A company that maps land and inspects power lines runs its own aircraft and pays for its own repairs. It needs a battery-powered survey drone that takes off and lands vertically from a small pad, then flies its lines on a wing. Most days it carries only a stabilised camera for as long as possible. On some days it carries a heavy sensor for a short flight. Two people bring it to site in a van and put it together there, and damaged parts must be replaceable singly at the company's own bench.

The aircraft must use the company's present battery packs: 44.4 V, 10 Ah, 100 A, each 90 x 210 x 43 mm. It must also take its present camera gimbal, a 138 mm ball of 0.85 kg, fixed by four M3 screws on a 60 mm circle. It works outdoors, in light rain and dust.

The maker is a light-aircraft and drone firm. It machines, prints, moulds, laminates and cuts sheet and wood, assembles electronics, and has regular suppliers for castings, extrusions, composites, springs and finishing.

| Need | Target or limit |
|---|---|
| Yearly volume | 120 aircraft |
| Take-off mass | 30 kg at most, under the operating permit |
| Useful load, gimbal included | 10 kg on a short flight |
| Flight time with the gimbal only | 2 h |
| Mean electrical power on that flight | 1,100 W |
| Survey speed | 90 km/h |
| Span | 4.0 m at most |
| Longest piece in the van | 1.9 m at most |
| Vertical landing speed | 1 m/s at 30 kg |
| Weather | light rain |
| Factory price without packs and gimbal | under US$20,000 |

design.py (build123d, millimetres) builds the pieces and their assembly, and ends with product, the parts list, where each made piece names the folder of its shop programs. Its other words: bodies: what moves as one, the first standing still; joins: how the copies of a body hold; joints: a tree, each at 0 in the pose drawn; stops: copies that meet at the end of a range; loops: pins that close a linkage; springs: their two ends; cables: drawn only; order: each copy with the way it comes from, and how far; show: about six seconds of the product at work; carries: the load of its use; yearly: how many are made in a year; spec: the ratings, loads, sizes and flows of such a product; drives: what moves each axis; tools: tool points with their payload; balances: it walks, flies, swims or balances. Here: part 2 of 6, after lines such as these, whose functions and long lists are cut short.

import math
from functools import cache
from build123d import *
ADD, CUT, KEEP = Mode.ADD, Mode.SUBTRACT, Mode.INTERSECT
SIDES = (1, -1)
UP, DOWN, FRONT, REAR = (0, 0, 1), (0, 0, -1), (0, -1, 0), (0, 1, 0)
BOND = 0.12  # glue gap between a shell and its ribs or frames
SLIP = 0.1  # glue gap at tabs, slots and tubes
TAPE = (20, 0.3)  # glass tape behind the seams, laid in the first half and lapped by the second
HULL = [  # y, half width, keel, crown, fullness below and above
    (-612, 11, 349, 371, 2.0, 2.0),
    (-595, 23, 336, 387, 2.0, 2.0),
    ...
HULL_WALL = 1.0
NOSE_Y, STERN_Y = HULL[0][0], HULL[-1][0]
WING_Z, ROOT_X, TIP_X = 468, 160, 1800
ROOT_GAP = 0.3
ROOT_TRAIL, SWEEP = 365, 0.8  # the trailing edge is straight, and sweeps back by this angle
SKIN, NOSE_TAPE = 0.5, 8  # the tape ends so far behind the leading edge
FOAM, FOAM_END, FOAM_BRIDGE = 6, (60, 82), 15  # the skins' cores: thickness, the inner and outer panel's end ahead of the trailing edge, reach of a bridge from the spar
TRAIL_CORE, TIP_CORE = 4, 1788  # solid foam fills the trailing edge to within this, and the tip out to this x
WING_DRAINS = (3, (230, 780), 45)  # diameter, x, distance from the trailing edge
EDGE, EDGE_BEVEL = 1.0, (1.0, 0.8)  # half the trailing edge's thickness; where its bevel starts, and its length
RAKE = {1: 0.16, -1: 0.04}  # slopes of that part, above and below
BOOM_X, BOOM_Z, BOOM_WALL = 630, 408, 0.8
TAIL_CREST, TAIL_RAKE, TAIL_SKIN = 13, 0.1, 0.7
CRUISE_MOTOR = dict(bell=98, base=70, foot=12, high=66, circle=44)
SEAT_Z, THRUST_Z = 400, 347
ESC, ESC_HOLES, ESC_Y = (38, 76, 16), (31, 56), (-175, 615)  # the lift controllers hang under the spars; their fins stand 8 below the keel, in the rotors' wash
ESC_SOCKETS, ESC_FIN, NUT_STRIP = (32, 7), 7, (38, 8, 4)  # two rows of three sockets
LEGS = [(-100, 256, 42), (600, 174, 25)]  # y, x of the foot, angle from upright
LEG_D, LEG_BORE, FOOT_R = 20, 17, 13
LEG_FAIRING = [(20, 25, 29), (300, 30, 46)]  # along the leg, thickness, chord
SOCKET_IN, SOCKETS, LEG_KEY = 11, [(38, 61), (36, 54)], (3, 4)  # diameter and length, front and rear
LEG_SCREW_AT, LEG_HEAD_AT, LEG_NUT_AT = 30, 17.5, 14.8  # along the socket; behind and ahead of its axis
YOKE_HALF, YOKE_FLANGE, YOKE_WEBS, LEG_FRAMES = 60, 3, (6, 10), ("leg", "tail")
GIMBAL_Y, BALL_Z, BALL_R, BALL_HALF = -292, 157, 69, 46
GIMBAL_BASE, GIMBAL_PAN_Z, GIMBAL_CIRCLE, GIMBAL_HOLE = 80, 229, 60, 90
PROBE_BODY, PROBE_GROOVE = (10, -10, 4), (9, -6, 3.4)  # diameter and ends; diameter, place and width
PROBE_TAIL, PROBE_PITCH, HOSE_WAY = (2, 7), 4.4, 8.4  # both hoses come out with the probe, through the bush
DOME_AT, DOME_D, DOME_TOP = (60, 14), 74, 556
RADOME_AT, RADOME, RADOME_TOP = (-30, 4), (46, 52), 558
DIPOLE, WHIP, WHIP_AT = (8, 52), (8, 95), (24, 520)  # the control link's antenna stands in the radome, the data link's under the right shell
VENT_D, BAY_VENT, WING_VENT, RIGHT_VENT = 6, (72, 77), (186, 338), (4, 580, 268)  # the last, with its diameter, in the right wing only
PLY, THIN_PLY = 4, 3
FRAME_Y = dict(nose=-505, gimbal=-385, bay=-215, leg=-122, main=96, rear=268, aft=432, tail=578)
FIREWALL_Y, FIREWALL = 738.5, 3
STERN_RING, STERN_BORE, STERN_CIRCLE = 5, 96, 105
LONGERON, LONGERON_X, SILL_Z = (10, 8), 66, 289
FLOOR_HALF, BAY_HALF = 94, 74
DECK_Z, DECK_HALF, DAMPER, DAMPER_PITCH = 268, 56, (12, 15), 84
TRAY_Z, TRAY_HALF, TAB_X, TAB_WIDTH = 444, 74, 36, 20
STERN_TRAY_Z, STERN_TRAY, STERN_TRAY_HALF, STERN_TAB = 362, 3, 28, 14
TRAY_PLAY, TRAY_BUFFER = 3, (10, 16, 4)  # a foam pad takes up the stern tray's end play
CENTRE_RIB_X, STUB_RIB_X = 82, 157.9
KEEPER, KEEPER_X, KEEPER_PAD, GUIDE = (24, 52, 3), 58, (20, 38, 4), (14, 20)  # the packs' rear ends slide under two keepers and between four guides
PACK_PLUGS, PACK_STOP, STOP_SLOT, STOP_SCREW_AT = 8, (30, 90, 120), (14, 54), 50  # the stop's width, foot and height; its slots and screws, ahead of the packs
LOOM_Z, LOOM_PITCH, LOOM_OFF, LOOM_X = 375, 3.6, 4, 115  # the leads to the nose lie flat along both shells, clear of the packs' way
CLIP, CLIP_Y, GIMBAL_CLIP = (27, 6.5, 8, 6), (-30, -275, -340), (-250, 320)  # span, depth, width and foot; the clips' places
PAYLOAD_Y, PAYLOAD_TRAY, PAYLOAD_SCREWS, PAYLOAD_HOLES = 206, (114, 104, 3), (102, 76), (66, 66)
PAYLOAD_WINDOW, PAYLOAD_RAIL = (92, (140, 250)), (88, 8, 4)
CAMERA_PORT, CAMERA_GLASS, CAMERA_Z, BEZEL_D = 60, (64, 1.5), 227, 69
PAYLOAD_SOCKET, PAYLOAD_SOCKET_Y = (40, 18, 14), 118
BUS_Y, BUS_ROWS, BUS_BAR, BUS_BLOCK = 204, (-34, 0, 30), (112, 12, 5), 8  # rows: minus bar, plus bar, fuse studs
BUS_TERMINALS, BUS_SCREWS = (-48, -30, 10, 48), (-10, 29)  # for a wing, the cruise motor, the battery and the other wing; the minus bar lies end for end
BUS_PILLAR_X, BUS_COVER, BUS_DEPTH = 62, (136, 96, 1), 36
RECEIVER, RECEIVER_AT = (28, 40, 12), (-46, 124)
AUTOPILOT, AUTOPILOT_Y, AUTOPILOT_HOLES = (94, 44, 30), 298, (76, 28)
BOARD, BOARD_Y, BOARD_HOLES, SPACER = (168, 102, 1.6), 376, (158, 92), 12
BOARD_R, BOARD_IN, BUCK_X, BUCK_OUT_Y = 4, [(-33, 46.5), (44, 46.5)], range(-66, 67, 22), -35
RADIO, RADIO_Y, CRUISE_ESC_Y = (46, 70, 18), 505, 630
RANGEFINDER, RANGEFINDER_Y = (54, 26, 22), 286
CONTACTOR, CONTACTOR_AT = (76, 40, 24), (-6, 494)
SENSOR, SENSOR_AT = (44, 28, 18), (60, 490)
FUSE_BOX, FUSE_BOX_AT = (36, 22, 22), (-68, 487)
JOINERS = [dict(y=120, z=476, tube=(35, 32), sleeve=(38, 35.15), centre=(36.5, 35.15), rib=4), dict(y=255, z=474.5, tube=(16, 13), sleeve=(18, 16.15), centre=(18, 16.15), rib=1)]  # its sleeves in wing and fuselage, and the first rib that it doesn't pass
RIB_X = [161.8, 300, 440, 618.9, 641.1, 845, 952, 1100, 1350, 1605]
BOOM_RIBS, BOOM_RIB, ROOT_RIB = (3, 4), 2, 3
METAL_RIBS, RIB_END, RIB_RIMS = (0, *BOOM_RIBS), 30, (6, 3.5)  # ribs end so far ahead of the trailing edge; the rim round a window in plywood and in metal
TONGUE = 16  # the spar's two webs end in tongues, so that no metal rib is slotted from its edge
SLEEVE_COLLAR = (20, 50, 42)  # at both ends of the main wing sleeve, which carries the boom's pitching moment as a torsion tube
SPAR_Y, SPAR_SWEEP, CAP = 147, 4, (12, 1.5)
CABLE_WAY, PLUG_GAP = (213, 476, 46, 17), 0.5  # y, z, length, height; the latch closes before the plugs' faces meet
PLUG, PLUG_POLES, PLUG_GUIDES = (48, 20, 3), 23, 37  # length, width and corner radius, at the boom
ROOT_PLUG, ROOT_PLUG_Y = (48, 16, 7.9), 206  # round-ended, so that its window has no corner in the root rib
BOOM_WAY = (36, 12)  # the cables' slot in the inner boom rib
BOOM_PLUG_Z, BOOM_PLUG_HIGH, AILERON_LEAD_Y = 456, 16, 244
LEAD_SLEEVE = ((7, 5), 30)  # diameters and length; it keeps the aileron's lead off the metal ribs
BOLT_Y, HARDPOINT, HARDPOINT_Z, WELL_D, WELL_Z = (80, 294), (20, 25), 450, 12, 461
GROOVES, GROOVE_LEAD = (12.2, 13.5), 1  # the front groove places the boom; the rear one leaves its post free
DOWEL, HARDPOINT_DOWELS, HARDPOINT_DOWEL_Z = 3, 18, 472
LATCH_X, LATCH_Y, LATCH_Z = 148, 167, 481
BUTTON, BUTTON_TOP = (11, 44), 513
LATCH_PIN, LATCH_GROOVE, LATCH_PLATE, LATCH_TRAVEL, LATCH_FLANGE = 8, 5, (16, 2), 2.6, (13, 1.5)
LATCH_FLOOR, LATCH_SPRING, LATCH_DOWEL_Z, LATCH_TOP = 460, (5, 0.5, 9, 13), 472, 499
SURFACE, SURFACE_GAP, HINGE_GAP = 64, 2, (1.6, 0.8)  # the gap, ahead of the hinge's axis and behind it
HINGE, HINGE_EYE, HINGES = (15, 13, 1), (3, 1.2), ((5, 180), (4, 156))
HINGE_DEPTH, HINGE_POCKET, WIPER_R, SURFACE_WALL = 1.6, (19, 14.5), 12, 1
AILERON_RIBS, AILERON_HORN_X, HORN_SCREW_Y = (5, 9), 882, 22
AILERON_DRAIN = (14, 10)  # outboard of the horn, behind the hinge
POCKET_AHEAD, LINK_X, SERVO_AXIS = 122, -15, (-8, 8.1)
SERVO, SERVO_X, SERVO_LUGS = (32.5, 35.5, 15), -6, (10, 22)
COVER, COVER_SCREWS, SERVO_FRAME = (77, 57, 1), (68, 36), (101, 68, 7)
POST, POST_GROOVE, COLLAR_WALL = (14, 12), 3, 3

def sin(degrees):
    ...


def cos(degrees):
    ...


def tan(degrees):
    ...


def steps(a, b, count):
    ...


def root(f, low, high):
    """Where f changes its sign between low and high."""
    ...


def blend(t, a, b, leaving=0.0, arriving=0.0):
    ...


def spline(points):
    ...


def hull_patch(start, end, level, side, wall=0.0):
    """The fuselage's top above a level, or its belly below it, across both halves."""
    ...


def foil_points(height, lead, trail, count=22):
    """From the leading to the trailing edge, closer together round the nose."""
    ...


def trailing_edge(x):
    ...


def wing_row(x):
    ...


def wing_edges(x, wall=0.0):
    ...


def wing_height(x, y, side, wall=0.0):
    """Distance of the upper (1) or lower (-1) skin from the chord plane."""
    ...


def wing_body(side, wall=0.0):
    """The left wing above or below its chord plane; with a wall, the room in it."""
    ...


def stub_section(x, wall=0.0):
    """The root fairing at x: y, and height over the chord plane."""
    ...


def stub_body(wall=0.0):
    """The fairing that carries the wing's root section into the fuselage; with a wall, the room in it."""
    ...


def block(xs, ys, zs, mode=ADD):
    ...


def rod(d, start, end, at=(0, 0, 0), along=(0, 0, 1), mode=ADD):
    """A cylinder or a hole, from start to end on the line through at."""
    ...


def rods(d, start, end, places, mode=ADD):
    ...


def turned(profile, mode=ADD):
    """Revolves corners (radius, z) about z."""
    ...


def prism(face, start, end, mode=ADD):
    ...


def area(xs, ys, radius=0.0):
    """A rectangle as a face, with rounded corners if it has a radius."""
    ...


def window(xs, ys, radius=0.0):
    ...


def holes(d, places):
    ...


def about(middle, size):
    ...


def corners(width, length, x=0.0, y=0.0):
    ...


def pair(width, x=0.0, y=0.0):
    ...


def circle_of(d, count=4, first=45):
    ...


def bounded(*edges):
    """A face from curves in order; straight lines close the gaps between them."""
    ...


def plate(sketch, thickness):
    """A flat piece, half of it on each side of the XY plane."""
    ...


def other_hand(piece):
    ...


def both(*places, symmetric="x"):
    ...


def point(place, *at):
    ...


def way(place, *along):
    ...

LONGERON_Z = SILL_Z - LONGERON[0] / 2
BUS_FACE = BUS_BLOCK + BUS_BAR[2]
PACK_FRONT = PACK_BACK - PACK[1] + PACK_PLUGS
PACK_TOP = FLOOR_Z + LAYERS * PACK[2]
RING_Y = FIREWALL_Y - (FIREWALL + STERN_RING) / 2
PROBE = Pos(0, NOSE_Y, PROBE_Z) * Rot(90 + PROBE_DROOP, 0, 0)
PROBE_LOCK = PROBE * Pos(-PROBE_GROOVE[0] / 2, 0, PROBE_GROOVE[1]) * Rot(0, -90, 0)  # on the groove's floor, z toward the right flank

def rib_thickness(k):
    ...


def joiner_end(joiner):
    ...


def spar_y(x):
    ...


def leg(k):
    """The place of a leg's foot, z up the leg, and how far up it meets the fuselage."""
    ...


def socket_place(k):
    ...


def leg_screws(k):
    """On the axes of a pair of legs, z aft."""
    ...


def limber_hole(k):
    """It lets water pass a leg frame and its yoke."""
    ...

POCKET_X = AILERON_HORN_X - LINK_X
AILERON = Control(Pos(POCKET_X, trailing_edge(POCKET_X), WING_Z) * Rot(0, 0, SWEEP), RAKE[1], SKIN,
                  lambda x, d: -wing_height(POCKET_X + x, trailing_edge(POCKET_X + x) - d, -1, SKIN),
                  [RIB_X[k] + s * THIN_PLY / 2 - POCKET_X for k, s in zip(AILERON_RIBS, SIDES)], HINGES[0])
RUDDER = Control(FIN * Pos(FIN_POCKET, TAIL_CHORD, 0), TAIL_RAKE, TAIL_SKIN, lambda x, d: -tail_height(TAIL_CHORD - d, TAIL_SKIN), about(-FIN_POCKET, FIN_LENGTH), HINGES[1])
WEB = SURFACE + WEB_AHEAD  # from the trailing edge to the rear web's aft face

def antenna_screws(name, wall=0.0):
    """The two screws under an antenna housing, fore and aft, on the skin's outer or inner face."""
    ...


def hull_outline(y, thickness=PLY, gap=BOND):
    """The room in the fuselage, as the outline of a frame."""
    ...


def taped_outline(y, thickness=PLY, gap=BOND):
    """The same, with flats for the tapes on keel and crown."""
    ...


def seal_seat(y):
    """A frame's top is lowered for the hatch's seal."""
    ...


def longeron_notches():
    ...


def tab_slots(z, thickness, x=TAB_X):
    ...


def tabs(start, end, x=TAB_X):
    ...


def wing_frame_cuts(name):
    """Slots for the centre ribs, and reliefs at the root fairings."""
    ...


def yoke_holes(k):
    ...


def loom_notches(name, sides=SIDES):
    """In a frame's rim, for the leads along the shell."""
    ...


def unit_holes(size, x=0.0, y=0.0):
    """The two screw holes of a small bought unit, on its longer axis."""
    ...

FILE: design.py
def make_bay_frame():
    with BuildSketch() as frame:
        add(taped_outline(FRAME_Y["bay"]))
        window((-150, 150), (445, 600))
        window(about(0, 2 * FLOOR_HALF + 12), (SILL_Z, 600), 5)
        window((-46, 46), (246, 263), 8)
        loom_notches("bay")
        longeron_notches()
        tab_slots(DECK_Z, PLY, TAB_WIDTH)
    return plate(frame.sketch, PLY)


def make_leg_frame():
    with BuildSketch() as frame:
        add(taped_outline(FRAME_Y["leg"]))
        window(about(0, 2 * FLOOR_HALF + 12), (SILL_Z, 470), 5)
        longeron_notches()
        yoke_holes(0)
        loom_notches("leg")
        seal_seat(FRAME_Y["leg"])
        window(about(0, 12), (521, 600))  # for the hatch bracket's middle boss
        holes(3.4, unit_holes(CONTACTOR, *CONTACTOR_AT) + unit_holes(SENSOR, *SENSOR_AT) + unit_holes(FUSE_BOX, *FUSE_BOX_AT))
    return plate(frame.sketch, PLY)


def make_main_frame():
    with BuildSketch() as frame:
        add(taped_outline(FRAME_Y["main"]))
        window(about(0, 2 * BAY_HALF + 8), (SILL_Z, TRAY_Z - 7), 3)
        window((-64, 64), (460, 510), 14)
        window((-48, 48), (236, 272), 16)
        for s in SIDES:
            window(about(s * LOOM_X, 16), (330, 425), 7)
        longeron_notches()
        tab_slots(TRAY_Z, THIN_PLY)
        wing_frame_cuts("main")
    return plate(frame.sketch, PLY)


def make_rear_frame():
    with BuildSketch() as frame:
        add(taped_outline(FRAME_Y["rear"]))
        window(about(0, 2 * BAY_HALF + 8), (SILL_Z, TRAY_Z - 12), 3)
        window(about(0, 2 * TRAY_HALF - 5), (TRAY_Z - 20, TRAY_Z + 12), 3)
        window(about(0, 2 * (TRAY_HALF + SLIP)), (TRAY_Z - SLIP, TRAY_Z + THIN_PLY + SLIP))
        window((-58, 58), (470, 496), 12)
        window((-44, 44), (250, 274), 11)
        for s in SIDES:
            window((s * 88, s * 107), (322, 420), 9)
        longeron_notches()
        wing_frame_cuts("rear")
    return plate(frame.sketch, PLY)


def make_aft_frame():
    with BuildSketch() as frame:
        add(taped_outline(FRAME_Y["aft"], gap=0))
        window((-58, 58), (278, STERN_TRAY_Z - 10), 30)
        window((-62, 62), (STERN_TRAY_Z + 13, TRAY_Z - 8), 16)
        for s in SIDES:
            window((s * 70, s * 86), (322, 420), 7)
        holes(LONGERON[0] + 2 * SLIP, pair(2 * LONGERON_X, y=LONGERON_Z))
        tab_slots(TRAY_Z, THIN_PLY)
        tab_slots(STERN_TRAY_Z, STERN_TRAY, 16)
    return plate(frame.sketch, PLY)


def make_tail_frame():
    with BuildSketch() as frame:
        add(taped_outline(FRAME_Y["tail"]))
        window((-46, 46), (STERN_TRAY_Z - SLIP, 428), 14)
        window((-8, 8), (STERN_TRAY_Z - 4, STERN_TRAY_Z + 4), 2)
        yoke_holes(1)
    return plate(frame.sketch, PLY)


def round_thrust_line(d, count=4, first=45):
    return [(x, THRUST_Z + z) for x, z in circle_of(d, count, first)]


def make_stern_ring():
    with BuildSketch() as ring:
        add(hull_outline(RING_Y, STERN_RING, gap=0))
        holes(STERN_BORE, [(0, THRUST_Z)])
        holes(3, round_thrust_line(STERN_CIRCLE))  # M3
    return plate(ring.sketch, STERN_RING)


def make_firewall():
    """It comes off aft with the motor, and frees the stern tray."""
    with BuildSketch() as wall:
        add(hull_outline(STERN_Y, 0, gap=0.7))
        holes(4.5, round_thrust_line(CRUISE_MOTOR["circle"]))
        holes(3.4, round_thrust_line(STERN_CIRCLE))
        holes(14, round_thrust_line(86, 6, 30) + [(0, THRUST_Z), (CRUISE_MOTOR["circle"] / 2, THRUST_Z)])
        window(about(0, STERN_TAB + 0.6), about(STERN_TRAY_Z + STERN_TRAY / 2, STERN_TRAY + 2 * SLIP))
    return plate(wall.sketch, FIREWALL)


def between(first, last):
    """From one frame's rear face to another's front face."""
    return FRAME_Y[first] + PLY / 2 + SLIP, FRAME_Y[last] - PLY / 2 - SLIP


def stop_screws():
    return pair(ESC_HOLES[0], 0, PACK_FRONT - STOP_SCREW_AT)


def make_floor():
    start, step, end = FRAME_Y["bay"] - PLY / 2, between("leg", "main")[1], FRAME_Y["rear"] + PLY / 2
    with BuildSketch() as floor:
        add(area(about(0, 2 * FLOOR_HALF), (start, step), 4))
        add(area(about(0, 2 * BAY_HALF), (step - 1, end)))
        add(area((-28, 28), (end - 8, RANGEFINDER_Y + 10), 5))
        for s in SIDES:
            window((s * 28, s * 56), (-204, -134), 12)
            for ys in ((-76, -10), (4, 78)):
                window((s * 8, s * 56), ys, 12)
            for ys in ((-204, -134), (-24, 72)):
                window((s * 74, s * 87), ys, 6)
        window(about(0, PAYLOAD_WINDOW[0]), PAYLOAD_WINDOW[1], 8)  # the payload stands in it; with its tray out, it is the way to the bus bars
        holes(3.4, unit_holes(RANGEFINDER, 0, RANGEFINDER_Y) + unit_holes(PAYLOAD_SOCKET, 0, PAYLOAD_SOCKET_Y) + stop_screws() + corners(*PAYLOAD_SCREWS, 0, PAYLOAD_Y))
    return plate(floor.sketch, PLY)


def make_payload_tray():
    """The payload is screwed onto it at the bench, lens down through the port; four thumb screws hold it under the floor."""
    width, length, thick = PAYLOAD_TRAY
    with BuildSketch() as tray:
        RectangleRounded(width, length, 12)
        holes(CAMERA_GLASS[0], [(0, 0)])
        holes(4.5, corners(*PAYLOAD_HOLES))
        holes(3.4, corners(*PAYLOAD_SCREWS))
        for s in SIDES:
            window((s * (width / 2 - 15), s * width), about(0, PAYLOAD_SCREWS[1] - 20), 10)
    return plate(tray.sketch, thick)


def make_pack_keeper():
    """It is hooked round the main frame's top bar, and presses its pad on the top pack. The origin lies on that pack, at the frame."""
    (width, reach, seat), bar = KEEPER, TRAY_Z - 7 - PACK_TOP - SLIP
    with BuildPart() as keeper:
        with BuildSketch(Plane.YZ):
            Polygon((-reach, seat + 3), (8 - reach, seat), (PLY + 2.5, seat), (PLY + 2.5, bar + 6), (PLY + SLIP, bar + 6), (PLY + SLIP, bar), (-SLIP, bar), (-SLIP, bar + 20), (-2.5, bar + 20),
                    (-2.5, seat + 2.5), (8 - reach, seat + 2.5), (-reach, seat + 5), align=None)
        extrude(amount=width / 2, both=True)
        with BuildSketch(Plane.YZ):
            Polygon((8 - reach, seat + 2), (-2, seat + 2), (-2, bar + 20), align=None)
        extrude(amount=1, both=True)
    return keeper.part


def make_pack_guide():
    """Bonded to the main frame, its flared flank steers two layers of packs home and keeps them from sliding sideways."""
    (foot, high), reach = GUIDE, KEEPER[1]
    with BuildPart() as guide:
        with BuildSketch():
            Polygon((0, 0), (0, 10 - reach), (4, -reach), (5.5, -reach), (foot, 0), align=None)
            Polygon((1.2, -1.5), (1.2, 10 - reach), (4, 5 - reach), (foot - 1.5, -1.5), align=None, mode=CUT)
        extrude(amount=high / 2, both=True)
    return guide.part


def make_loom_clip():
    """A saddle over seven leads; its feet, at z = 0, lean with the shell that they are bonded to."""
    span, deep, width, foot = CLIP
    with BuildPart() as clip:
        with BuildSketch(Plane.XZ):
            half = [(span / 2, deep), (span / 2, -BOND), (span / 2 + foot, 0), (span / 2 + foot, 1.2), (span / 2 + 1.2, 2.5), (span / 2 + 1.2, deep + 1.2)]
            Polygon(*half, *((-x, z) for x, z in half[::-1]), align=None)
        extrude(amount=width / 2, both=True)
    return clip.part


def make_pack_stop():
    """Its post bears on all six packs. The slots take up their tolerance, and let them go forward to trim the balance."""
    width, foot, high = PACK_STOP
    with BuildPart() as stop:
        prism(area(about(0, ESC_HOLES[0] + 13), (-foot, 0), 5), 0, PLY)
        block(about(0, width), (-3, 0), (0, high))
        with BuildSketch(Plane.YZ):
            Polygon((-foot, 0), (0, 0), (0, high), (-3, high), (-foot, PLY), align=None)
            Polygon((-foot + 24, 12), (-11, 12), (-11, high - 33), align=None, mode=CUT)
        extrude(amount=2, both=True)
        for x in about(0, ESC_HOLES[0]):
            prism(area(about(x, 3.4), (-STOP_SLOT[1] - 1.7, 1.7 - STOP_SLOT[0]), 1.65), 0, PLY, CUT)
    return stop.part


def nut_strip(size, pitch):
    with BuildSketch() as strip:
        RectangleRounded(*size[:2], 2)
        holes(3, pair(pitch))  # M3
    return plate(strip.sketch, size[2])


def make_nut_strip():
    """Bonded under the floor for the pack stop, and on a boom's spar for a controller."""
    return nut_strip(NUT_STRIP, ESC_HOLES[0])


def make_payload_rail():
    """Bonded on the floor, beside a longeron."""
    return nut_strip(PAYLOAD_RAIL, PAYLOAD_SCREWS[1])


def make_gimbal_deck():
    front, back = between("gimbal", "bay")
    with BuildSketch() as deck:
        add(area(about(0, 2 * DECK_HALF), (front, back)))
        tabs(front - PLY, back + PLY, TAB_WIDTH)
        holes(GIMBAL_HOLE, [(0, GIMBAL_Y)])
        holes(3.4, corners(DAMPER_PITCH, DAMPER_PITCH, 0, GIMBAL_Y))
        window((-34, 34), (front + 9, GIMBAL_Y - GIMBAL_HOLE / 2 - 9), 10)
    return plate(deck.sketch, PLY)


def make_gimbal_plate():
    with BuildSketch() as mount:
        RectangleRounded(DAMPER_PITCH + 18, DAMPER_PITCH + 18, 9)
        holes(3.4, corners(DAMPER_PITCH, DAMPER_PITCH) + circle_of(GIMBAL_CIRCLE))
        holes(44, [(0, 0)])
        for x, y in circle_of(DAMPER_PITCH, 4, 0):
            window(about(x * 0.92, 13 if abs(x) > 1 else 44), about(y * 0.92, 44 if abs(x) > 1 else 13), 6)
    return plate(mount.sketch, 2)


def bus_block_screws():
    return pair(2 * BUS_PILLAR_X, 0, BUS_Y)


def make_avionics_tray():
    front, back = between("main", "aft")
    with BuildSketch() as tray:
        add(area(about(0, 2 * TRAY_HALF), (front, back)))
        for y in about(BOARD_Y, BOARD_HOLES[1]):
            add(area(about(0, BOARD[0] + 2), about(y, 14), 5))
        tabs(front - PLY, back + PLY)
        holes(3.4, unit_holes(RECEIVER, *RECEIVER_AT) + bus_block_screws())
        holes(3.4, corners(*AUTOPILOT_HOLES, 0, AUTOPILOT_Y) + corners(*BOARD_HOLES, 0, BOARD_Y))
        window((-58, 58), about(BOARD_Y, 74), 14)
        window((-22, 22), about(AUTOPILOT_Y, 48), 10)
        window((-28, 58), (114, 150), 12)
        window((-46, 46), about(BUS_Y, 70), 12)
    return plate(tray.sketch, THIN_PLY)


def make_stern_tray():
    """It carries the radio and the cruise controller. Its tapered tabs slide in the aft frame, whose buffer presses it against the firewall."""
    front, back = FRAME_Y["aft"] + PLY / 2 + TRAY_PLAY, FIREWALL_Y - FIREWALL / 2 - SLIP
    root_y, tip_y = front - TRAY_PLAY - PLY - 2, front - TRAY_PLAY - PLY - 10
    with BuildSketch() as tray:
        add(area(about(0, 2 * STERN_TRAY_HALF), (front, back - 66)))
        add(area(about(0, STERN_TAB + 8), (back - 67, back)))
        add(area(about(0, STERN_TAB), (back - 1, back + FIREWALL - 0.4)))
        tabs(root_y, front + 1, 16)
        for x in about(0, 32):
            with Locations((x, (root_y + tip_y) / 2)):
                Trapezoid(TAB_WIDTH, root_y - tip_y, 55, rotation=180)
        holes(3.4, unit_holes(RADIO, 0, RADIO_Y))
        holes(3, corners(*ESC_HOLES, 0, CRUISE_ESC_Y))  # M3
        for ys in ((front + 7, RADIO_Y - 36), about(RADIO_Y, 44), (RADIO_Y + 36, FRAME_Y["tail"] + 14), about(CRUISE_ESC_Y, 42)):
            window((-20, 20), ys, 8)
    return plate(tray.sketch, STERN_TRAY)


def sleeve_holes(joiners, sleeve, z=0.0):
    for j in joiners:
        holes(j[sleeve][0] + 2 * SLIP, [(j["y"], j["z"] - z)])


def make_centre_rib():
    front, back = between("main", "rear")
    with BuildSketch() as rib:
        Polygon((front, 448), (back, 448), (back, 493), (front, 506), align=None)
        add(area((front - PLY, back + PLY), about(CABLE_WAY[1], 16)))
        sleeve_holes(JOINERS, "centre")
        window((156, 234), (460, 486), 10)
    return plate(rib.sketch, PLY)


def rib_outline(x, thickness, wall, end=None):
    """The room in the wing at a rib: y, and height over the chord plane."""
    faces = about(x, thickness)
    lead, trail = wing_edges(faces[1], wall)[0], end or trailing_edge(x) - RIB_END
    upper, lower = ([(y, side * min(wing_height(f, y, side, wall) for f in faces)) for y, _ in foil_points(lambda y: 0, lead, trail)] for side in SIDES)
    return bounded(spline(upper[:0:-1] + [(lead, 0)] + lower[1:]))


def root_plug_window():
    window(about(ROOT_PLUG_Y, ROOT_PLUG[0] + 2 * SLIP), about(CABLE_WAY[1] - WING_Z, ROOT_PLUG[1] + 2 * SLIP), ROOT_PLUG[2] + SLIP)


def make_stub_rib():
    with BuildSketch() as rib:
        add(bounded(*stub_section(ROOT_X, HULL_WALL + BOND).edges()))
        window((ROOT_TRAIL - 10, ROOT_TRAIL + 10), (-10, 10))
        sleeve_holes(JOINERS, "centre", WING_Z)
        holes(LATCH_FLANGE[0] + 1, [(LATCH_Y, LATCH_Z - WING_Z)])
        root_plug_window()
        window((-24, 88), (-7, 24), 14)
    return plate(rib.sketch, PLY)


def make_nose_bush():
    """The probe's body stops on a shoulder in it, and a set screw in its groove holds it."""
    centre = sum(HULL[0][2:4]) / 2
    with BuildPart() as bush:
        with BuildSketch(Plane((0, NOSE_Y - BOND, centre))):
            with BuildLine():
                ThreePointArc((HULL[0][1], 0), (6.5, -4), (0, -5.6))
                Polyline((0, -5.6), (0, 0), (HULL[0][1], 0))
            make_face()
        revolve(axis=Axis((0, 0, centre), (0, 1, 0)))
        loft([Plane.XZ.offset(-y) * hull_outline(y, 0.4) for y in (NOSE_Y - BOND, NOSE_Y + 6, NOSE_Y + 13)])
        rod(PROBE_BODY[0] + 0.3, PROBE_BODY[1], 30, point(PROBE, -0.15, 0, 0), way(PROBE, *UP), CUT)  # the screw takes up the play
        rod(HOSE_WAY, -30, 0, PROBE.position, way(PROBE, *UP), CUT)
        rod(3.2, 0, 2, PROBE_LOCK.position, way(PROBE_LOCK, *UP), CUT)
        rod(4, 1.8, 20, PROBE_LOCK.position, way(PROBE_LOCK, *UP), CUT)
    return bush.part


def antenna_seat(name):
    """Screw bosses, and the underside that follows the fuselage."""
    x, y = DOME_AT if name == "dome" else RADOME_AT
    for place in antenna_screws(name):
        rod(7.5, -3, 11, place.position, way(place, 0, 0, 1))
        rod(2.3, -4, 9.5, place.position, way(place, 0, 0, 1), CUT)
    add(hull_patch(y - 50, y + 50, 480, 1, -BOND), mode=CUT)
    if x > 0:
        add(stub_body(-2 * BOND), mode=CUT)


def make_gnss_dome():
    r, top = DOME_D / 2, DOME_TOP
    with BuildPart() as dome:
        with BuildSketch(Plane((*DOME_AT, 0), (1, 0, 0), (0, -1, 0))):
            with BuildLine():
                ThreePointArc((r, top - 30), (r - 4, top - 15), (r - 13, top - 5))
                Polyline((r - 13, top - 5), (r - 13, top - 1), (r - 14, top), (r - 19, top), (r - 20, top - 1.5), (9, top - 1.5), (8, top), (0, top), (0, top - 8),
                         (r - 15, top - 8), (r - 15, top - 21), (r - 5, top - 24), (r - 2, top - 30), (r - 2, 490), (r, 490), (r, top - 30))
            make_face()
        revolve(axis=Axis((*DOME_AT, 0), (0, 0, 1)))
        antenna_seat("dome")
    return dome.part


def make_radome():
    (x, y), (width, length) = RADOME_AT, RADOME
    with BuildPart() as radome:
        for wall, mode in ((0, ADD), (1.6, CUT)):
            loft([Pos(0, 0, z) * area(about(x, width - less - 2 * wall), about(y + less / 4, length - 1.5 * less - 2 * wall), 9 - wall) for z, less in ((520 - wall, 0), (RADOME_TOP - 14, 0), (RADOME_TOP - wall, 9))], ruled=True, mode=mode)
            if not wall:
                fillet(radome.edges().group_by(Axis.Z)[-1], 2)
                add(Pos(x + 13, y + length / 2 - 3, 525) * dowel(8, RADOME_TOP - 522))  # the rib up its back
        rod(DIPOLE[0] + 3, RADOME_TOP - 11, RADOME_TOP - 1, (x, y, 0))
        rod(DIPOLE[0] + 0.25, RADOME_TOP - 11, RADOME_TOP - 1.6, (x, y, 0), mode=CUT)
        antenna_seat("radome")
    return radome.part


def leg_yoke(k, top, gap):
    """Both sockets of a pair of legs in one piece, so that their moments meet in its web. Its flange is bonded to frame and shells; the frame shuts its nuts in."""
    y, back, bore = LEGS[k][0], FRAME_Y[LEG_FRAMES[k]] + PLY / 2, LEG_D / 2 + 0.15
    outer, length = SOCKETS[k]
    mouth, end = (point(socket_place(k), 0, 0, s) for s in (8, length))
    with BuildPart() as yoke:
        with BuildSketch(Plane.XZ.offset(-back)):
            add(taped_outline(back + YOKE_FLANGE / 2, YOKE_FLANGE, gap) & area(about(0, 2 * YOKE_HALF), (0, top)))
            holes(14, [limber_hole(k)])
        extrude(amount=-YOKE_FLANGE)
        with BuildSketch(Plane.XZ.offset(-y)):
            Polygon((-mouth[0], mouth[2]), (mouth[0], mouth[2]), (end[0], top - 1), (-end[0], top - 1), align=None)
        extrude(amount=YOKE_WEBS[k] / 2, both=True)
        block((-40, 40), (back, y + 14), (top - 3, top))
        for place, screw_place in zip(both(socket_place(k)), leg_screws(k)):
            rod(outer, 0, length, place.position, way(place, 0, 0, 1))
            rod(13, back - y + 1, LEG_HEAD_AT, screw_place.position, (0, 1, 0))
            extrude(place * area((-5, 5), (back - y + 1, 0)), length, dir=way(place, 0, 0, 1))
        block(about(0, 2 * YOKE_HALF), about(y, 50), (top, top + 30), CUT)
        for place, screw_place in zip(both(socket_place(k)), leg_screws(k)):
            add(place * Solid.make_cylinder(bore, length - 4), mode=CUT)
            add(place * Solid.make_cone(bore + 1, bore, 1), mode=CUT)
            extrude(place * Pos(0, 0, length - 4 - LEG_KEY[1]) * area(about(0, LEG_KEY[0]), about(0, 2 * bore + 2)), LEG_KEY[1] + 1, dir=way(place, 0, 0, 1))  # it clocks the leg's cross hole
            rod(4.5, -25, 25, screw_place.position, (0, 1, 0), CUT)
            rod(9, LEG_HEAD_AT, 25, screw_place.position, (0, 1, 0), CUT)
            with BuildSketch(Plane(screw_place).offset(-LEG_NUT_AT)):
                RegularPolygon(3.6, 6, major_radius=False)
            extrude(amount=-8, mode=CUT)
    return yoke.part


def make_front_yoke():
    return leg_yoke(0, SILL_Z, 0)


def make_rear_yoke():
    return leg_yoke(1, STERN_TRAY_Z - 10, BOND)

def make_left_leg_fairing():
    foot, meets = leg(0)
    (start, *_), (end, *_) = LEG_FAIRING

    def section(s, wall):
        thick, chord = (a + (b - a) * (s - start) / (end - start) for a, b in zip(LEG_FAIRING[0][1:], LEG_FAIRING[1][1:]))
        return Face(Wire([Edge.make_ellipse(chord / 2 - wall, thick / 2 - wall, Plane((0, 0, s), (0, 1, 0), (0, 0, 1)))]))
    with BuildPart() as fairing:
        loft([section(start, 0), section(meets + 10, 0)])
        loft([section(start + 12, 1), section(meets - 20, 1)], mode=CUT)
        rod(LEG_D + 0.3, 0, meets + 20, mode=CUT)
        add(foot.inverse() * hull_patch(LEGS[0][0] - 50, LEGS[0][0] + 50, 290, -1, -0.6), mode=CUT)
    return fairing.part


def make_right_leg_fairing():
    return other_hand(make_left_leg_fairing())


BUS_BARS = [Pos(0, BUS_ROWS[0], BUS_FACE) * Rot(0, 0, 180), Pos(0, BUS_ROWS[1], BUS_FACE)]  # minus and plus, on the bus block
FUSED = [BUS_TERMINALS[k] for k in (0, 3, 1)]  # the two wings and the cruise motor


def make_bus_block():
    """It holds the bars, the heads of the fuse studs and, on two pillars, the cover."""
    with BuildPart() as base:
        for y in BUS_ROWS[:2]:
            prism(area(about(0, BUS_BAR[0] + 3), about(y, BUS_BAR[1] + 3), 3), 0, BUS_BLOCK + 1)
        for x in FUSED:
            block(about(x, 6), BUS_ROWS[::2], (0, BUS_BLOCK - 2))
            rod(14, 0, BUS_FACE, (x, BUS_ROWS[2], 0))
        block(about(0, 2 * BUS_PILLAR_X), about(0, 8), (0, BUS_BLOCK - 2))
        rods(9, 0, BUS_DEPTH, pair(2 * BUS_PILLAR_X))
        for bar in BUS_BARS:
            y = bar.position.Y
            block(about(0, BUS_BAR[0] + 0.6), about(y, BUS_BAR[1] + 0.6), (BUS_BLOCK, BUS_FACE + 1), CUT)
            rods(11, 2, BUS_BLOCK, [point(bar, x, 0, 0)[:2] for x in BUS_TERMINALS], CUT)
            rods(4, 0, BUS_BLOCK, [point(bar, x, 0, 0)[:2] for x in BUS_SCREWS], CUT)
        with BuildSketch(Plane.XY.offset(BUS_FACE)):
            with Locations(*((x, BUS_ROWS[2]) for x in FUSED)):
                RegularPolygon(4.1, 6, major_radius=False)
        extrude(amount=-3.6, mode=CUT)
        for span in ((0, 8), (BUS_DEPTH - 9, BUS_DEPTH)):
            rods(4, *span, pair(2 * BUS_PILLAR_X), CUT)
    return base.part


def make_bus_bar():
    with BuildSketch() as bar:
        RectangleRounded(*BUS_BAR[:2], 2)
        holes(5, [(x, 0) for x in BUS_TERMINALS])  # M5
        holes(3.4, [(x, 0) for x in BUS_SCREWS])
    return plate(bar.sketch, BUS_BAR[2])


def make_bus_cover():
    with BuildSketch() as cover:
        RectangleRounded(*BUS_COVER[:2], 8)
        holes(3.4, pair(2 * BUS_PILLAR_X))
    return plate(cover.sketch, BUS_COVER[2])


def make_power_board():
    with BuildPart() as board:
        prism(area(about(0, BOARD[0]), about(0, BOARD[1]), BOARD_R), 0, BOARD[2])
        rods(3.2, 0, BOARD[2], corners(*BOARD_HOLES), CUT)
    return board.part


# ---------------------------------------------------------------- wing latch, about the pin's axis in the plate's middle

def make_latch_housing():
    (width, thick), floor = LATCH_PLATE, LATCH_FLOOR - LATCH_Z
    face = STUB_RIB_X - PLY / 2 - SLIP - LATCH_X
    with BuildPart() as housing:
        block((-7, face), about(0, width + 8), (floor - 1.8, 12))
        block(about(0, thick + 0.5), about(0, width + 0.5), (floor + LATCH_SPRING[2] - LATCH_TRAVEL - 0.6, 13), CUT)
        rod(LATCH_SPRING[0] + 0.6, floor, 13, mode=CUT)
        rod(LATCH_PIN + 0.4, -8, 8, along=(1, 0, 0), mode=CUT)
        for y in about(0, 10):
            rod(2.1, -8, 8, (0, y, LATCH_DOWEL_Z - LATCH_Z), (1, 0, 0), CUT)
    return housing.part


def make_latch_plate():
    """Its spring holds the lower edge of its eye in the pin's groove; a dowel in each slot ends its travel."""
    bottom, eye, dowel = LATCH_FLOOR + LATCH_SPRING[2] - LATCH_Z, LATCH_PIN + 0.4, LATCH_DOWEL_Z - LATCH_Z
    with BuildSketch() as slide:
        add(area(about(0, LATCH_PLATE[0]), (bottom, LATCH_TOP - LATCH_Z), 1))
        add(area(about(0, 3), (bottom - 3, bottom + 1), 0.8))
        with Locations((0, (eye - LATCH_GROOVE) / 2 + 0.8)):
            SlotCenterToCenter(1.8, eye, rotation=90, mode=CUT)
        for y in about(0, 10):
            window(about(y, 2.4), (dowel - 1, dowel + 1 + LATCH_TRAVEL), 1.15)
    return plate(slide.sketch, LATCH_PLATE[1])


def make_latch_button():
    top, tip = BUTTON_TOP - LATCH_Z, LATCH_TOP - LATCH_Z
    with BuildPart() as button:
        prism(area(about(0, BUTTON[0]), about(0, BUTTON[1]), 3.5), tip + 2, top)
        fillet(button.edges().group_by(Axis.Z)[-1], 2)
        block((-3, 3), about(0, LATCH_PLATE[0] + 4), (tip - 3, tip + 2))
        block(about(0, LATCH_PLATE[1] + 0.25), about(0, LATCH_PLATE[0] + 0.25), (tip - 4, tip), CUT)
    return button.part


def make_latch_spring():
    outer, wire, fitted, _ = LATCH_SPRING
    return tube((outer, outer - 2 * wire), fitted)


def latch_pin_profile():
    """From the stud's end to the nose; z = 0 is the flange's face, which bears on the root rib."""
    r, (front, back), flange = LATCH_PIN / 2, about(ROOT_X + ROOT_GAP - LATCH_X, LATCH_PLATE[1] + 0.8), LATCH_FLANGE[0] / 2
    return [(2, -13), (2.5, -12.5), (2.5, -1.6), (1.9, -1.6), (1.9, 0), (flange, 0), (flange, LATCH_FLANGE[1]), (r, LATCH_FLANGE[1]),
            (r, front), (LATCH_GROOVE / 2, front), (LATCH_GROOVE / 2, back), (r, back), (r, back + 2), (1.5, back + 8.5)]


def make_latch_pin():
    profile = latch_pin_profile()
    with BuildPart() as pin:
        turned([(0, profile[0][1]), *profile, (0, profile[-1][1])])
    return pin.part


# ---------------------------------------------------------------- wing

def surface_notch(control, side):
    """What a skin gives up to its control surface, in the frame of the control's base."""
    ahead = control.ahead(-HINGE_GAP[0], HINGE_DEPTH) if side > 0 else control.ahead(-1.2, -WIPER_R - 1)
    return area((control.ends[0] + 1, control.ends[1] - 1), (-ahead, 20), 2.6)


def cover_opening(control):
    middle = (control.base.inverse() * control.pocket).position.Y
    return area(about(0, COVER[0] + 0.8), about(middle, COVER[1] + 0.8), 4.4)


def wing_openings(side):
    flat = Pos(0, 0, -WING_Z) * AILERON.base
    faces = [flat * surface_notch(AILERON, side)]
    if side > 0:
        return faces
    pads = [area(about(BOOM_X, HARDPOINT[0] + 2), about(y, length + 2), 2.6) for y, length in (*((y, HARDPOINT[1]) for y in BOLT_Y), (CABLE_WAY[0], PLUG[0] + 1))]
    return [*faces, flat * cover_opening(AILERON), *pads]


def wing_holes(side, hand=1):
    """Diameter and place: the boom screws' wells and a vent above, drains below."""
    d, xs, ahead = WING_DRAINS
    return [*((WELL_D + 3, BOOM_X, y) for y in BOLT_Y), (7, *WING_VENT), *[RIGHT_VENT] * (hand < 0)] if side > 0 else [(d, x, round(trailing_edge(x) - ahead)) for x in xs]


@cache
def wing_skin(side, hand=1):
    with BuildPart() as skin:
        add(wing_body(side))
        add(wing_body(side, SKIN), mode=CUT)
        for face in wing_openings(side):
            prism(face, -60, 60, CUT)
        for d, x, y in wing_holes(side, hand):
            rod(d, -60, 60, (x, y, 0), mode=CUT)
    return skin.part


def make_left_upper_skin():
    return wing_skin(1)


def make_left_lower_skin():
    return wing_skin(-1)


def make_right_upper_skin():
    return other_hand(wing_skin(1, -1))


def make_right_lower_skin():
    return other_hand(wing_skin(-1))


def cap_height(x, side):
    """The outer face of a spar cap, as close under the skin as its width allows."""
    return min(wing_height(x, y, side, SKIN + BOND) for y in about(spar_y(x), CAP[0]))


def lap_height(x):
    return (cap_height(x, 1) - cap_height(x, -1)) / 2


def web_height(rakes=(RAKE[1], RAKE[-1]), skin=SKIN):
    """Lower and upper edge of a rear web."""
    return [s * (EDGE - skin - BOND / 2 + rake * WEB) for s, rake in zip(SIDES, rakes)][::-1]


def nose_tape_section(height, lead, end, wall):
    """Round the inside of a leading edge. height(y, side, wall) and lead(wall) describe the section."""
    curves = []
    for depth, first in ((wall + BOND, 1), (wall + BOND + TAPE[1], -1)):
        start = lead(depth)
        upper, lower = ([(y, side * height(y, side, depth)) for t in steps(0, 1, 4)[1:] for y in [start + (end - start) * t * t]] for side in SIDES)
        curves.append(spline((upper[::-1] + [(start, 0)] + lower)[::first]))
    return bounded(*curves)


def tape_end(x):
    return wing_edges(x)[0] + NOSE_TAPE


WING_TAPE = (RIB_X[0], RIB_X[-1] + 110)


@cache
def make_left_wing_tape():
    with BuildPart() as tape:
        loft([Plane.YZ.offset(x) * nose_tape_section(lambda y, side, wall: wing_height(x, y, side, wall), lambda wall: wing_edges(x, wall)[0], tape_end(x), SKIN) for x in steps(*WING_TAPE, 40)])
    return tape.part


def make_right_wing_tape():
    return other_hand(make_left_wing_tape())


PANELS = [range(BOOM_RIBS[0] + 1), range(BOOM_RIBS[1], len(RIB_X))]  # the ribs of the inner and the outer panel


def core_span(panel):
    first, last = PANELS[panel][0], PANELS[panel][-1]
    return RIB_X[first] + rib_thickness(first) / 2 + (1 if first else SLEEVE_COLLAR[0] + 1), RIB_X[last] - rib_thickness(last) / 2 - 1


def core_edges(x, panel, aft):
    return (spar_y(x) + CAP[0] / 2 + 0.5, trailing_edge(x) - FOAM_END[panel]) if aft else (tape_end(x) + 3, spar_y(x) - CAP[0] / 2 - 0.5)


@cache
def wing_core(hand, side, panel, aft):
    """Foam bonded inside a skin, ahead of the spar cap or behind it, against buckling. It is slotted at the ribs, but for a bridge beside the cap."""
    sections = []
    for x in steps(*core_span(panel), 6 + 10 * panel):
        front, back = core_edges(x, panel, aft)
        outer = [(y, side * wing_height(x, y, side, SKIN + BOND)) for t in steps(0, 1, 12) for y in [front + (back - front) * (t if aft else t * (0.2 + 0.8 * t))]]
        sections.append(Plane.YZ.offset(x) * bounded(spline(outer), spline([(y, h - side * FOAM) for y, h in outer[::-1]])))
    with BuildPart() as core:
        loft(sections)
        for k in PANELS[panel][1:-1]:
            x, toward = RIB_X[k], 1 if aft else -1
            block(about(x, rib_thickness(k) + 0.6), [spar_y(x) + toward * reach for reach in (FOAM_BRIDGE, 300)], (-60, 60), CUT)
        if not panel:
            joiner = JOINERS[aft]
            rod(joiner["sleeve"][0] + 0.6, ROOT_X, joiner_end(joiner) + 1, (0, joiner["y"], joiner["z"] - WING_Z), (1, 0, 0), CUT)
            if aft and hand < 0 < side:
                rod(RIGHT_VENT[0], -60, 60, (*RIGHT_VENT[1:], 0), mode=CUT)
        elif aft:
            pocket, (width, length, _) = Pos(0, 0, -WING_Z) * AILERON.pocket, SERVO_FRAME
            for xs, front, top in ((about(0, width + 5), -length / 2 - 0.5, SERVO_AXIS[1] + SERVO[2] / 2 + 1), (about(LINK_X, 12), -length / 4, 60)):
                extrude(pocket * Pos(0, 0, top) * area(xs, (front, length)), 70, dir=way(pocket, *DOWN), mode=CUT)
    return core.part


CORES = {f"{hand} {face} {panel} {part} core": (s, side, k, aft) for hand, s in zip(("Left", "Right"), SIDES) for face, side in zip(("upper", "lower"), SIDES)
         for k, panel in enumerate(("inner", "outer")) for aft, part in enumerate(("front", "rear"))}


def make_core(name):
    core = wing_core(*CORES[name])
    return core if CORES[name][0] > 0 else other_hand(core)


def solid_section(x, front, back, count):
    """The room between both skins."""
    upper, lower = ([(y, side * wing_height(x, y, side, SKIN + BOND)) for t in steps(0, 1, count) for y in [front + (back - front) * t * (0.3 + 0.7 * t)]] for side in SIDES)
    return Plane.YZ.offset(x) * bounded(spline(upper), spline(lower[::-1]))


@cache
def trailing_core(panel):
    """A foam wedge from the skins' cores to the trailing edge, inboard of the aileron. It is slotted for ribs, drains and the vent."""
    ribs = [k for k in PANELS[panel] if k <= AILERON_RIBS[0]]
    start, end = (RIB_X[k] + s * (rib_thickness(k) / 2 + 0.3) for k, s in zip((ribs[0], ribs[-1]), SIDES))
    slots = [(rib_thickness(k) + 0.6, RIB_X[k], trailing_edge(RIB_X[k]) - RIB_END + 0.5) for k in ribs[1:-1]]
    slots += [(d + 1, x, y + d / 2 + 0.5) for side in SIDES for d, x, y in wing_holes(side) if start < x < end]
    with BuildPart() as core:
        loft([solid_section(x, trailing_edge(x) - FOAM_END[panel] + 0.5, trailing_edge(x) - TRAIL_CORE, 8) for x in (start, end)])
        for width, x, back in slots:
            block(about(x, width), (0, back), (-60, 60), CUT)
    return core.part


@cache
def tip_core():
    """Solid foam from the last rib to the tip, notched for the spar's end."""
    start = RIB_X[-1] + THIN_PLY / 2 + SLIP
    with BuildPart() as core:
        loft([solid_section(x, tape_end(x) + 3, wing_row(x)[1] - TRAIL_CORE, 14) for t in steps(0, 1, 14) for x in [blend(t, start, TIP_CORE, 1.5 * (TIP_CORE - start), 0.2 * (TIP_CORE - start))]])
        block((0, SPAR_SPAN[1] + 1), about(spar_y(SPAR_SPAN[1]), CAP[0] + 3), (-60, 60), CUT)
    return core.part


SOLID_CORES = {f"{hand} {part} core": (s, k) for hand, s in zip(("Left", "Right"), SIDES) for k, part in enumerate(("inner trailing", "outer trailing", "tip"))}


def make_solid_core(name):
    hand, k = SOLID_CORES[name]
    core = trailing_core(k) if k < len(PANELS) else tip_core()
    return core if hand > 0 else other_hand(core)


def make_sleeve_collar():
    """Bonded on the main wing sleeve and to a rib, it hands the sleeve's torque over."""
    long, *size = SLEEVE_COLLAR
    with BuildPart() as collar:
        prism(area(about(0, size[0]), about(0, size[1]), 14), *about(0, long))
        rod(JOINERS[0]["sleeve"][0] + 0.25, *about(0, long), mode=CUT)
    return collar.part


def hardpoint_dowels():
    return [(y, HARDPOINT_DOWEL_Z) for bolt in BOLT_Y for y in about(bolt, HARDPOINT_DOWELS)]


def make_wing_rib(k):
    x, thickness = RIB_X[k], rib_thickness(k)
    short = AILERON_RIBS[0] < k < AILERON_RIBS[1]
    end = trailing_edge(x) - WEB - THIN_PLY - SLIP if short else None
    y, slot, lap = spar_y(x), THIN_PLY + thickness * tan(SPAR_SWEEP) + 2 * SLIP, lap_height(x)
    with BuildSketch() as rib:
        add(rib_outline(x, thickness, SKIN + BOND, end=end))
        window((-200, tape_end(x + thickness / 2) + 0.5), (-60, 60))
        if any(k in ribs[1:-1] for ribs in PANELS):
            for side in SIDES:
                for ys in ((y + s * (CAP[0] / 2 + 0.3), y + s * (FOAM_BRIDGE + 0.5)) for s in SIDES):
                    window(ys, (side * (min(wing_height(x, v, side, SKIN + BOND) for v in ys) - FOAM - 0.2), side * 60))
        if k in METAL_RIBS:
            window(about(y, slot), about(lap, TONGUE + slot + 2 * SLIP), slot / 2 - 0.01)
        else:
            window(about(y, slot), (-40, lap + SLIP))
        if k:
            corner = CAP[1] * (k in METAL_RIBS)
            for side in SIDES:
                window(about(y, CAP[0] + 0.6 + 2 * corner), (side * (cap_height(x, side) - CAP[1] - SLIP), side * 60), corner)
        else:
            holes(5.3, [(LATCH_Y, LATCH_Z - WING_Z)])
            root_plug_window()
        sleeve_holes([j for j in JOINERS if k < j["rib"]], "sleeve", WING_Z)
        if k == JOINERS[0]["rib"]:
            holes(JOINERS[0]["tube"][1] - 4, [(JOINERS[0]["y"], JOINERS[0]["z"] - WING_Z)])
        if 0 < k <= BOOM_RIBS[0]:
            length, high = BOOM_WAY if k in BOOM_RIBS else CABLE_WAY[2:]
            window(about(CABLE_WAY[0], length), about(CABLE_WAY[1] - WING_Z, high), 5.9)
        if k in (*BOOM_RIBS, 5):
            holes(LEAD_SLEEVE[0][0] + SLIP, [(AILERON_LEAD_Y, CABLE_WAY[1] - WING_Z)])
        if k in BOOM_RIBS:
            holes(DOWEL + SLIP, [(v, z - WING_Z) for v, z in hardpoint_dowels()])
        nose, last = wing_edges(x)[0] + (14 if k in METAL_RIBS else 24), (62 if k in BOOM_RIBS else 90) if k < 5 else y - FOAM_BRIDGE - 8
        for front, back in [(nose, last), (JOINERS[1]["y"] + 18, JOINERS[1]["y"] + 58)][:1 if k else 2]:
            if back - front > 20:
                upper, lower = ([(v, side * (wing_height(x, v, side, SKIN) - RIB_RIMS[k in METAL_RIBS])) for v in steps(front, back, 6)] for side in SIDES)
                opening = bounded(spline(upper), spline(lower[::-1]))
                add(opening.fillet_2d(1.5, opening.vertices()) if k in METAL_RIBS else opening, mode=CUT)
        if short:
            add(area((end - 1, end + THIN_PLY), about(sum(web_height()) / 2, 6)))
    return plate(rib.sketch, thickness)


def spar_edge(side, inward, start, end):
    """Along the spar's top or bottom, in the spar's plane."""
    return spline([((x - ROOT_X) / cos(SPAR_SWEEP), side * (cap_height(x, side) - inward)) for x in steps(start, end, 16)])


SPAR_SPAN = (RIB_X[0] + ROOT_RIB / 2 + 0.6, RIB_X[-1] + 12)


def along_spar(x):
    return (x - ROOT_X) / cos(SPAR_SWEEP)


def spar_web(panel):
    """Each panel's web butts on its boom rib, and its tongue goes through that rib into the spar block."""
    outward, skew = SIDES[panel], THIN_PLY * tan(SPAR_SWEEP)
    shoulder = along_spar(RIB_X[BOOM_RIBS[panel]]) - outward * (BOOM_RIB + skew + SLIP) / 2
    with BuildSketch() as web:
        add(bounded(spar_edge(1, CAP[1], *SPAR_SPAN), spar_edge(-1, CAP[1], *SPAR_SPAN[::-1])))
        window((shoulder, outward * TIP_X), (-60, 60))
        add(area((shoulder - outward, along_spar(BOOM_X) - outward * SLIP), about(lap_height(BOOM_X), TONGUE - 0.2)))
        if not panel:
            add(area((ROOT_GAP + 0.3, 10), about(lap_height(RIB_X[0]), TONGUE)))
        for k in PANELS[panel]:
            if k not in METAL_RIBS:
                window(about(along_spar(RIB_X[k]), THIN_PLY + skew + 2 * SLIP), (lap_height(RIB_X[k]) - SLIP, 60))
        for first, last in list(zip(RIB_X, RIB_X[1:]))[-2:] * panel:  # the last two bays carry little shear
            holes(12, [(along_spar(x), lap_height(x)) for x in steps(first + 28, last - 28, 7)])
    return plate(web.sketch, THIN_PLY)


def make_spar_web():
    return spar_web(0)


def make_outer_spar_web():
    return spar_web(1)


def make_spar_block():
    """Bonded between the boom ribs and the caps, it carries the spar's shear from one web's tongue to the other's."""
    high = min(cap_height(RIB_X[k], 1) + cap_height(RIB_X[k], -1) for k in BOOM_RIBS) - 2 * (CAP[1] + SLIP)
    with BuildPart() as splice:
        Box(HARDPOINT[0], CAP[0], high)
        Box(2 * HARDPOINT[0], THIN_PLY + 0.3, TONGUE + 0.2, rotation=(0, 0, SPAR_SWEEP), mode=CUT)
    return splice.part


def spar_cap(side):
    return plate(bounded(spar_edge(side, 0, *SPAR_SPAN), spar_edge(side, CAP[1], *SPAR_SPAN[::-1])), CAP[0])


def rear_web(control, rakes, rib_places, thickness):
    low, high = web_height(rakes, control.skin)
    shift = (WEB + thickness / 2) * tan(SWEEP) * (control is AILERON)
    with BuildSketch() as web:
        add(area((control.ends[0] - shift + 0.2, control.ends[1] - shift - 0.1), (low, high)))
        for x in rib_places:
            window(about(x, thickness + 0.3), about((low + high) / 2, 6 + 2 * SLIP))
        window(about(LINK_X, 5), about(control.link_height(WEB + 1), 8.5), 1.5)
    return plate(web.sketch, thickness)


def make_rear_web():
    ribs = [(x - POCKET_X) / cos(SWEEP) - (WEB + THIN_PLY / 2) * tan(SWEEP) for x in RIB_X[AILERON_RIBS[0] + 1:AILERON_RIBS[1]]]
    return rear_web(AILERON, (RAKE[1], RAKE[-1]), ribs, THIN_PLY)


def hardpoint_top(y):
    return WING_Z + math.floor(min(wing_height(BOOM_X + HARDPOINT[0], v, 1, SKIN + BOND) for v in about(y, HARDPOINT[1]))) - HARDPOINT_Z


def hardpoint(k):
    """Dowelled and bonded between the boom ribs. Its groove takes the boom's post, and its well the screw."""
    half, lead = GROOVES[k] / 2, GROOVE_LEAD
    with BuildPart() as pad:
        block(about(0, HARDPOINT[0]), about(0, HARDPOINT[1]), (0, hardpoint_top(BOLT_Y[k])))
        with BuildSketch(Plane.YZ):
            Polygon((-half - lead, 0), (half + lead, 0), (half, lead), (half, POST_GROOVE), (-half, POST_GROOVE), (-half, lead), align=None)
        extrude(amount=HARDPOINT[0] / 2, both=True, mode=CUT)
        rod(6.6, 0, 60, mode=CUT)
        rod(WELL_D, WELL_Z - HARDPOINT_Z, 60, mode=CUT)
        for y in about(0, HARDPOINT_DOWELS):
            rod(DOWEL + SLIP, *about(0, HARDPOINT[0]), (0, y, HARDPOINT_DOWEL_Z - HARDPOINT_Z), (1, 0, 0), CUT)
    return pad.part


def make_front_hardpoint():
    return hardpoint(0)


def make_rear_hardpoint():
    return hardpoint(1)


# ---------------------------------------------------------------- control surfaces, about the hinge at the horn

def surface_underside(y):
    return HINGE_DEPTH - 2 * EDGE - (SURFACE - y) * tan(2 * math.degrees(math.atan(TAIL_RAKE)))


def wiper(radius, angle):
    return radius * sin(angle), -radius * cos(angle)


def wiper_outline(nose, back):
    """Down the nose, round the hinge inside the lower skin's edge, and along the underside to back."""
    step = root(lambda y: y + surface_underside(y) * tan(32), 0, 20)
    Line(nose, wiper(WIPER_R, -12))
    ThreePointArc(wiper(WIPER_R, -12), wiper(WIPER_R, 10), wiper(WIPER_R, 32))
    Polyline(wiper(WIPER_R, 32), (step, surface_underside(step)), (back, surface_underside(back)))


def surface_section():
    """One profile serves all four surfaces: two plain hollows in an even wall, with a thinner web between them."""
    top, wall, nose, (front, back) = HINGE_DEPTH, SURFACE_WALL, (HINGE_GAP[1], -1), about(31.5, 0.8 * SURFACE_WALL)

    def inside(y):
        return y, surface_underside(y) + 1.02 * wall
    with BuildSketch() as hollows:
        with BuildLine():
            Polyline(wiper(WIPER_R - wall, -6), (nose[0] + wall, nose[1] - 0.2), (nose[0] + wall, top - wall), (front, top - wall), inside(front), inside(7.7), wiper(WIPER_R - wall, 37))
            ThreePointArc(wiper(WIPER_R - wall, 37), wiper(WIPER_R - wall, 15), wiper(WIPER_R - wall, -6))
        make_face()
        Polygon(inside(back), inside(57), (57, top - wall), (back, top - wall), align=None)
        fillet([v for v in hollows.vertices() if v.X > 30 or v.Y > 0 or v.X < 0], wall / 2)
    with BuildSketch() as section:
        with BuildLine():
            wiper_outline(nose, SURFACE)
            Polyline((SURFACE, surface_underside(SURFACE)), (SURFACE, top), (nose[0], top), nose)
        make_face()
        add(hollows.sketch, mode=CUT)
    return section.sketch


def surface_span(control, side=1):
    """A surface's two ends, from its horn."""
    shift = control.ahead(SURFACE / 2) * tan(SWEEP) * (control is AILERON)
    return sorted(side * (end - LINK_X - shift + s * SURFACE_GAP) for end, s in zip(control.ends, SIDES))


def horn_notch(less=0.0):
    return area(about(0, 8.3 - less), (-10, 29.5 - less / 2), 3.2 - less / 2)


def hinge_pocket():
    return area(about(0, HINGE_POCKET[0]), (-10, HINGE_POCKET[1]), 2.6)


def eye_notch():
    return area(about(0, HINGE_POCKET[0]), (-10, HINGE_EYE[0] / 2 + 0.4), 2.6)


def hinge_places(control, side=1):
    """Evenly along the surface, from its horn; one lies close beside the horn, and takes the link's push."""
    count, pitch = control.hinges
    return steps(*about(sum(surface_span(control, side)) / 2, (count - 1) * pitch), count - 1)


def surface_drains(control, side):
    return [(side * AILERON_DRAIN[0], AILERON_DRAIN[1])] * (control is AILERON)


def surface(control, side):
    start, end = surface_span(control, side)
    with BuildPart() as flap:
        extrude(Plane.YZ.offset(start) * surface_section(), end - start, dir=(1, 0, 0))
        prism(horn_notch(), -20, HINGE_DEPTH - SURFACE_WALL, CUT)
        for x in hinge_places(control, side):
            prism(Pos(x, 0) * hinge_pocket(), -20, HINGE_DEPTH - SURFACE_WALL, CUT)
            prism(Pos(x, 0) * eye_notch(), -20, 2, CUT)
        rods(2.4, -20, 2, [(0, HORN_SCREW_Y)], CUT)
        for x, y in surface_drains(control, side):
            rod(2.4, -20, -4, (x, y, 0), mode=CUT)
    return flap.part


def make_left_aileron():
    return surface(AILERON, 1)


def make_right_aileron():
    return surface(AILERON, -1)


def make_left_ruddervator():
    return surface(RUDDER, 1)


def make_right_ruddervator():
    return surface(RUDDER, -1)
